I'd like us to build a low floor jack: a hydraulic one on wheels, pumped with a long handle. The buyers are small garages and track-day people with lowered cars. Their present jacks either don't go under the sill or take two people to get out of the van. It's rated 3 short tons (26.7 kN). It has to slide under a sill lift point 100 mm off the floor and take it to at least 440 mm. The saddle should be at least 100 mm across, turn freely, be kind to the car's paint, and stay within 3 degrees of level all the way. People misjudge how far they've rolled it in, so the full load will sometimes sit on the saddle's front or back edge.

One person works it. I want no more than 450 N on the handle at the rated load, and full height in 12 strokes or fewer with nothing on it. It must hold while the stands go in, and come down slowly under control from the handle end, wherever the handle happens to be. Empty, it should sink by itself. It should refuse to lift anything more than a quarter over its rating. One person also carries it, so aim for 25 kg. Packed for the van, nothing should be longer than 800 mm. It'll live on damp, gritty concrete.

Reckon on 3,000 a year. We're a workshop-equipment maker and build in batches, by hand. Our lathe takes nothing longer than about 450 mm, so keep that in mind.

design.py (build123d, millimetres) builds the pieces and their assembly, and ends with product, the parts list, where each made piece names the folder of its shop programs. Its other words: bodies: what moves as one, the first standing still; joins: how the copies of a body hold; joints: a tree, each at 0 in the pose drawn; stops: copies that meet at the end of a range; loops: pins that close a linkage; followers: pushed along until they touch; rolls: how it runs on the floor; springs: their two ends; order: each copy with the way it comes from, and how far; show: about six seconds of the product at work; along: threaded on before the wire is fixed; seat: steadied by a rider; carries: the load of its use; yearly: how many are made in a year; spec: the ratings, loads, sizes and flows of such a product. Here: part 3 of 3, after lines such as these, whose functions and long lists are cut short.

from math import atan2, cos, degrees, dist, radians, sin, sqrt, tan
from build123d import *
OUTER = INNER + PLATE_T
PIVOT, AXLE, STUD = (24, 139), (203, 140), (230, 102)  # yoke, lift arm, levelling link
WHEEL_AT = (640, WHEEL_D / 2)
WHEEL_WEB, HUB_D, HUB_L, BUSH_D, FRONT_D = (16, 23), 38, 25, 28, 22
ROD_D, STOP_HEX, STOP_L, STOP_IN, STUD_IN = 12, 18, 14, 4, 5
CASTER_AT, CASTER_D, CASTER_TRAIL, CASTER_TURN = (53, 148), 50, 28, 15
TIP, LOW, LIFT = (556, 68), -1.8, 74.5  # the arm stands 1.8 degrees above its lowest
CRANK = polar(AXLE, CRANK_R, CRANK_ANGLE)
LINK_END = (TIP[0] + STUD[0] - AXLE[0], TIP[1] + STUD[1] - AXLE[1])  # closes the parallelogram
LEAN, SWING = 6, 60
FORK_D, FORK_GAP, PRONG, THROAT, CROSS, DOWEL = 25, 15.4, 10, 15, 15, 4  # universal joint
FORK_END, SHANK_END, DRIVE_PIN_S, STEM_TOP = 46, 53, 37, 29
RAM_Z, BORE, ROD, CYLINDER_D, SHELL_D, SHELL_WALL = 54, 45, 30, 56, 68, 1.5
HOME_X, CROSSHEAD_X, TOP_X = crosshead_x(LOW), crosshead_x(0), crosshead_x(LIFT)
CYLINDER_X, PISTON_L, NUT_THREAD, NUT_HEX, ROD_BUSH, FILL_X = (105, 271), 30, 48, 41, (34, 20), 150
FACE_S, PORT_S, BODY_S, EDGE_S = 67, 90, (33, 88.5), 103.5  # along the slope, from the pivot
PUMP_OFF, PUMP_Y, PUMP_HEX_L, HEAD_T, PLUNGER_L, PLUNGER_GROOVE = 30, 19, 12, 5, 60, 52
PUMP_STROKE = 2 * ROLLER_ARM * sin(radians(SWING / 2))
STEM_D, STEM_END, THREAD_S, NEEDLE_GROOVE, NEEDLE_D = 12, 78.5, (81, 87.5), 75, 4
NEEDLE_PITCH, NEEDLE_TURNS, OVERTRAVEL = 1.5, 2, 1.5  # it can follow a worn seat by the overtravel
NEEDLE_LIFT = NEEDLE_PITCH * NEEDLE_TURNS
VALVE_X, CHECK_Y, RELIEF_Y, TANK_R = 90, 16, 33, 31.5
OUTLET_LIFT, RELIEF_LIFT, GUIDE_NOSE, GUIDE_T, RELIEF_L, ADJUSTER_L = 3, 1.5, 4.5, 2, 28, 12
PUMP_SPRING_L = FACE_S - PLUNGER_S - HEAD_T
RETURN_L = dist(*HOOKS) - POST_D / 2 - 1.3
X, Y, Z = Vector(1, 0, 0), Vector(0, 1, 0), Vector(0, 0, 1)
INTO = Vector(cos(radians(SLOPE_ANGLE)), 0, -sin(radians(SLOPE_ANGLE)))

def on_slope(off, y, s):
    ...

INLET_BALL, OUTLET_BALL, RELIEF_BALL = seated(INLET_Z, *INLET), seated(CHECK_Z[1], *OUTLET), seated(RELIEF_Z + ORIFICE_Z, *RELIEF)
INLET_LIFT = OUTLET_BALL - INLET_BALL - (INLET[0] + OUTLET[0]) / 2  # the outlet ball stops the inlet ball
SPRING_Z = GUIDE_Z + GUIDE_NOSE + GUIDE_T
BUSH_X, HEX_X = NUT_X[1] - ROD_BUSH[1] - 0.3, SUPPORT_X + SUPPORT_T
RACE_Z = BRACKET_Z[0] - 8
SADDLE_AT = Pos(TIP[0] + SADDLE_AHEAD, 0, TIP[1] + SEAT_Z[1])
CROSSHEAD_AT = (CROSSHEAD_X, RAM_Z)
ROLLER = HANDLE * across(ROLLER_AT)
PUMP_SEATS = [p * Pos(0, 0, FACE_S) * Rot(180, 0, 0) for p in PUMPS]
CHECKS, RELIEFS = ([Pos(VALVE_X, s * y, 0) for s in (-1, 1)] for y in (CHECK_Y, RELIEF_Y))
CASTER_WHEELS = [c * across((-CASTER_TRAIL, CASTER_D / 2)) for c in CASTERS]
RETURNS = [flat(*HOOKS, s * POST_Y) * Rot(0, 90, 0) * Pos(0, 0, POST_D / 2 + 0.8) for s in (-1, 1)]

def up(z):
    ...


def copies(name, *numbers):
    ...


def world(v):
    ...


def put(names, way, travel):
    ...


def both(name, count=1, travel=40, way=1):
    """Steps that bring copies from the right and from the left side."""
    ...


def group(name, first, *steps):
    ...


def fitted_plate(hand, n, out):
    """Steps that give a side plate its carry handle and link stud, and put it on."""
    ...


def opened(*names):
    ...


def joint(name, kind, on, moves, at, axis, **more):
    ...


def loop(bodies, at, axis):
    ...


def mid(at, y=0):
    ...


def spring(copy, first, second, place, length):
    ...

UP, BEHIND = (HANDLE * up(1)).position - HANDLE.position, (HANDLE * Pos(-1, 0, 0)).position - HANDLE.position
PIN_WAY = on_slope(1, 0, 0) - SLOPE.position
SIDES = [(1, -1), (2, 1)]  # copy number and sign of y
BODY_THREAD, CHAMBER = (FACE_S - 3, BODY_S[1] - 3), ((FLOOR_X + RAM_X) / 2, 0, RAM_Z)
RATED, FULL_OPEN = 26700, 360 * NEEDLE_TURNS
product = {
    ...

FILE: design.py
    "joints": [
        # Oil drives the ram from the plungers, 13 a stroke unloaded and 3.1 under load, and holds it behind the outlet balls and the needle
        joint("lift", "hinge", "frame", "arm", mid(AXLE), -Y, range=[LOW, LIFT], holds_by="load"),
        joint("ram", "slide", "frame", "ram", [BUSH_X, 0, RAM_Z], X, range=[HOME_X - CROSSHEAD_X, TOP_X - CROSSHEAD_X], holds_by="load"),
        joint("links", "hinge", "frame", "links", mid(STUD), -Y),
        joint("drive links", "hinge", "arm", "drive links", mid(CRANK), -Y),
        joint("tilt", "hinge", "arm", "seat", mid(TIP), -Y),
        joint("swivel", "hinge", "seat", "saddle", SADDLE_AT.position, Z),
        joint("pump", "hinge", "frame", "yoke", mid(PIVOT), -Y, range=[0, SWING]),
        joint("roller", "hinge", "yoke", "roller", ROLLER.position, Y),
        joint("twist", "hinge", "yoke", "handle", mid(PIVOT), UP),  # it turns only as far as the needle lets it, two turns
        joint("cross", "hinge", "handle", "cross", mid(PIVOT), Y),
        joint("release", "screw", "frame", "needle", on_slope(0, 0, STEM_END), -INTO, pitch=NEEDLE_PITCH, range=[0, FULL_OPEN],
              after={"pump": 0}),  # it works at any angle of the handle
        joint("float", "slide", "needle", "fork", on_slope(0, 0, DRIVE_PIN_S), INTO, range=[0, NEEDLE_LIFT]),
        *[j for n, s in SIDES for j in (
            joint(f"plunger {n}", "slide", "frame", f"plunger {n}", on_slope(PUMP_OFF, s * PUMP_Y, FACE_S), INTO, range=[0, PUMP_STROKE]),
            joint(f"wheel {n}", "hinge", "frame", f"wheel {n}", mid(WHEEL_AT, s * (OUTER + HUB_L / 2)), Y),
            joint(f"caster {n}", "hinge", "frame", f"caster {n}", [CASTER_AT[0], s * CASTER_AT[1], RACE_Z], Z),
            joint(f"caster wheel {n}", "hinge", f"caster {n}", f"caster wheel {n}", CASTER_WHEELS[n - 1].position, Y.rotate(Axis.Z, CASTER_TURN)),
            joint(f"inlet {n}", "slide", "frame", f"inlet {n}", [VALVE_X, s * CHECK_Y, INLET_BALL], Z, range=[0, INLET_LIFT], holds_by="load"),
            joint(f"outlet {n}", "slide", "frame", f"outlet {n}", [VALVE_X, s * CHECK_Y, OUTLET_BALL], Z, range=[0, OUTLET_LIFT], holds_by="load"),
            joint(f"relief {n}", "slide", "frame", f"relief {n}", [VALVE_X, s * RELIEF_Y, RELIEF_BALL], Z, range=[0, RELIEF_LIFT], holds_by="load"))],
    ],
    "loops": [
        loop(["seat", "links"], mid(LINK_END), Y), loop(["drive links", "ram"], mid(CROSSHEAD_AT), Y),
        *[loop(["cross", "fork"], on_slope(s * CROSS / 3, 0, 0), PIN_WAY) for _, s in SIDES],
    ],
    "followers": [{"joint": f"plunger {n}", "between": [f"{name} plunger-1", "Roller-1"], "toward": -1} for n, name in ((1, "Power"), (2, "Fast"))],
    "stops": [
        {"joint": "lift", "at": LOW, "between": ["Crosshead-1", "Tank nut-1"]}, {"joint": "lift", "at": LIFT, "between": ["Ram-1", "Tank nut-1"]},
        {"joint": "pump", "at": 0, "between": ["Yoke-1", "Stop rod-1"]},
        {"joint": "pump", "at": SWING, "between": ["Roller-1", "Power plunger-1"]},  # both plungers stop it, once their heads land on the pumps
        *[{"joint": f"plunger {n}", "at": PUMP_STROKE, "between": [f"{name} plunger-1", f"{name} pump-1"]} for n, name in ((1, "Power"), (2, "Fast"))],
        {"joint": "release", "at": 0, "between": ["Release needle-1", "Valve seat-3"]}, {"joint": "release", "at": FULL_OPEN, "between": ["Release needle-1", "Drive pin-1"]},
    ],
    "springs": [entry for (n, _), pump, relief in zip(SIDES, ("Pump spring-1", "Fast spring-1"), ("Overload spring-1", "Unloader spring-1")) for entry in (
        spring(pump, "frame", f"plunger {n}", PUMP_SEATS[n - 1], PUMP_SPRING_L),
        spring(f"Return spring-{n}", "frame", "drive links", RETURNS[n - 1], RETURN_L),
        spring(relief, f"relief {n}", "frame", RELIEFS[n - 1] * up(SPRING_Z), RELIEF_L))],
    "rolls": {"along": world(X), "wheels": [[f"{wheel} {n}", f"{name}-{n}"] for n, _ in SIDES for wheel, name in (("wheel", "Front wheel"), ("caster wheel", "Caster wheel"))]},
    "order": [
        # Seals are stretched or folded into their grooves, circlips opened with pliers, and the return springs stretched and hooked on
        {"put": ["Valve block-1"]},
        put(copies("Check seat", 1, 2) + copies("Valve seat", 1, 2), Z, 90), put("Valve seat-3", -INTO, 50),  # each ball is then coined into its seat
        put(copies("Plug gasket", 1, 2, 3, 4), Z, 20),
        *[put(copies(name, 1, 2), Z, 90) for name in ("Inlet ball", "Outlet ball", "Check plug", "Relief ball", "Spring guide")],
        put(["Overload spring-1", "Unloader spring-1"], Z, 90),
        *[put(copies(name, 1, 2), Z, 40) for name in ("Adjuster", "Valve cap", "Spring post")],
        put("Bleed gasket-1", Z, 20), put("Bleed screw-1", Z, 20),
        put(["Pump gasket-1", "Fast gasket-1"], -INTO, 40), put(["Power pump-1", "Fast pump-1"], -INTO, 40), put(["Pump spring-1", "Fast spring-1"], -INTO, 70),
        group("power plunger", "Power plunger-1", *opened("Backup ring-1", "Power seal-1")), put("@power plunger", -INTO, 70),
        group("fast plunger", "Fast plunger-1", *opened("Fast seal-1")), put("@fast plunger", -INTO, 70),
        group("needle", "Release needle-1", *opened("Needle seal-1")), put("@needle", -INTO, 60),
        put("Cylinder seal-1", X, 40), *opened("Block seal-1"), put("Cylinder-1", X, 40),  # held in a collet and tightened to 700 Nm
        group("ram", "Ram-1", *opened("Piston cup-1", "Cup backup ring-1", "Wear ring-1")), put("@ram", X, 180),
        put("Reservoir-1", X, 210),
        group("tank nut", "Tank nut-1", put("Rod bush-1", X, 30), *opened("Nut seal-1", "Rod seal-1")), put("@tank nut", X, 70),
        put("Fill plug-1", Z, 20),  # first the unit takes 265 mL of oil and is bled, and the caps come off again to set the two valves
        put("Tank support-1", X, 50), put("Crosshead-1", X, 30), put("Cotter-1", Z, 50),
        *both("Drive link"), put("Link tie-1", Z, 30), *both("Tie screw", travel=15, way=-1), put(copies("Return spring", 1, 2), Z, 30),
        group("centre", "Arm centre-1", put("Grease nipple-1", Z, 15)), put("@centre", Z, 110),  # all pivots go together with moly grease
        *[step for n, s in SIDES for step in (
            group(f"cheek {n}", f"Arm cheek-{n}", put(f"Crank pin-{n}", -s * Y, 30)), put(f"@cheek {n}", s * Y, 40))],
        *both("Arm bush", travel=50), *both("Centre screw", 2),
        put("Arm web-1", Z, 60), *both("Web screw", 2), put("Arm axle-1", Y, 200), *both("Axle spacer", travel=60),
        put("Saddle seat-1", Z, 100), put("Seat pin-1", Y, 150), *opened(*copies("Seat pin ring", 1, 2)),
        put("Link pin-1", Y, 150), *both("Levelling link"),
        group("joint", "Cross-1", put("Lower fork-1", INTO, 30), put("Cross pin-1", PIN_WAY, 30), put("Upper fork-1", UP, 30), *both("Cross stub", travel=15)),

        put("@joint", -INTO, 30), put("Drive pin-1", -PIN_WAY, 30),
        group("yoke", "Yoke-1", put("Roller-1", BEHIND, 40), put("Roller pin-1", Y, 130), *opened(*copies("Roller pin ring", 1, 2))), put("@yoke", UP, 90),
        *fitted_plate("Right", 1, -Y), {"put": ["Stop rod-1"], "path": [world((STOP_IN + 1) * Y), world(-40 * BEHIND)]},
        put("Cross rod-1", -Z, 30), put("Nose-1", Y, 170), *fitted_plate("Left", 2, Y),
        *both("Block washer", 2), *both("Block screw", 2), *both("Rod screw", 3), *both("Nose screw"), *both("Axle nut"),
        *both("Pivot washer"), *both("Yoke pivot"),
        put("Front axle-1", Y, 240),
        *[step for n, s in SIDES for step in (
            group(f"wheel {n}", f"Front wheel-{n}", put(f"Wheel bush-{n}", -s * Y, 40)), put(f"@wheel {n}", s * Y, 60))],
        *both("Wheel washer"), *both("Wheel nut"),
        put("Right bracket-1", -Y, 30), put("Left bracket-1", Y, 30), *both("Bracket screw", 4, 25),
        *[put([f"Caster {part}-{n}" for part in ("stem", "fork", "wheel")], -Z, 50) for n, _ in SIDES], put(copies("Caster nut", 1, 2), Z, 40),
        put("Saddle-1", Z, 20), put("Saddle bolt-1", Z, 30), put("Pad-1", Z, 20),
        group("cover", "Cover-1", *both("Cover nut", 2, 10, -1)), put("@cover", Z, 40), *both("Cover screw", 2),
        group("lower half", "Lower tube-1", put("Bumper-1", UP, 540), put("Handle foot-1", -UP, 40), put("Foot pin-1", BEHIND, 40)),
        put("@lower half", UP, 100), put("Keeper screw-1", BEHIND, 20),
        group("upper half", "Upper tube-1", put("Coupling-1", -UP, 80), put("Tube pin-1", BEHIND, 30), put("End plug-1", UP, 20), put("Snap button-1", -UP, 50)),
        put("@upper half", UP, 80),
    ],

    "show": [
        {"move": {"roll": 120}, "seconds": 0.7},
        *[step for k in (1, 2, 3) for step in ({"move": {"pump": SWING, "lift": LIFT * k / 3}, "seconds": 0.7}, {"move": {"pump": 0}, "seconds": 0.5})],
        {"move": {"release": 180, "pump": 0}, "seconds": 0.5}, {"move": {"lift": LOW}, "seconds": 1.2}, {"move": {"release": 0, "pump": 0}, "seconds": 0.4},
    ],
    "carries": [{"on": ["Pad-1"], "newtons": RATED}],
    "spec": {
        "grams": 29200,
        "work": [{"drive": "pump", "by": "arm", "out": "plunger 1", "travel": PUMP_STROKE, "newtons": 11100},
                 {"drive": "ram", "by": "fluid", "out": "lift", "travel": LIFT - LOW}],
        "loads": [{"joint": "pump", "newtons": 450}, {"in": "Cylinder-1", "bar": 800}, {"in": "Power pump-1", "bar": 800}],
        "flows": [
            {"of": "oil", "bar": 720, "in": world(CHAMBER), "out": world((FILL_X + 20, 0, RAM_Z + TANK_R - 1)),
             "open": {"release": FULL_OPEN}, "shut": {"release": 0}},
            {"of": "oil", "bar": 1, "in": world((FILL_X + 20, 0, RAM_Z + TANK_R - 1)), "out": world(on_slope(PUMP_OFF, -PUMP_Y, FACE_S + 8)),
             "open": {"inlet 1": INLET_LIFT}, "shut": {"inlet 1": 0}},
            {"of": "oil", "bar": 720, "in": world(on_slope(PUMP_OFF, -PUMP_Y, FACE_S + 8)), "out": world(CHAMBER),
             "open": {"outlet 1": OUTLET_LIFT}, "shut": {"outlet 1": 0}}],
    },
}
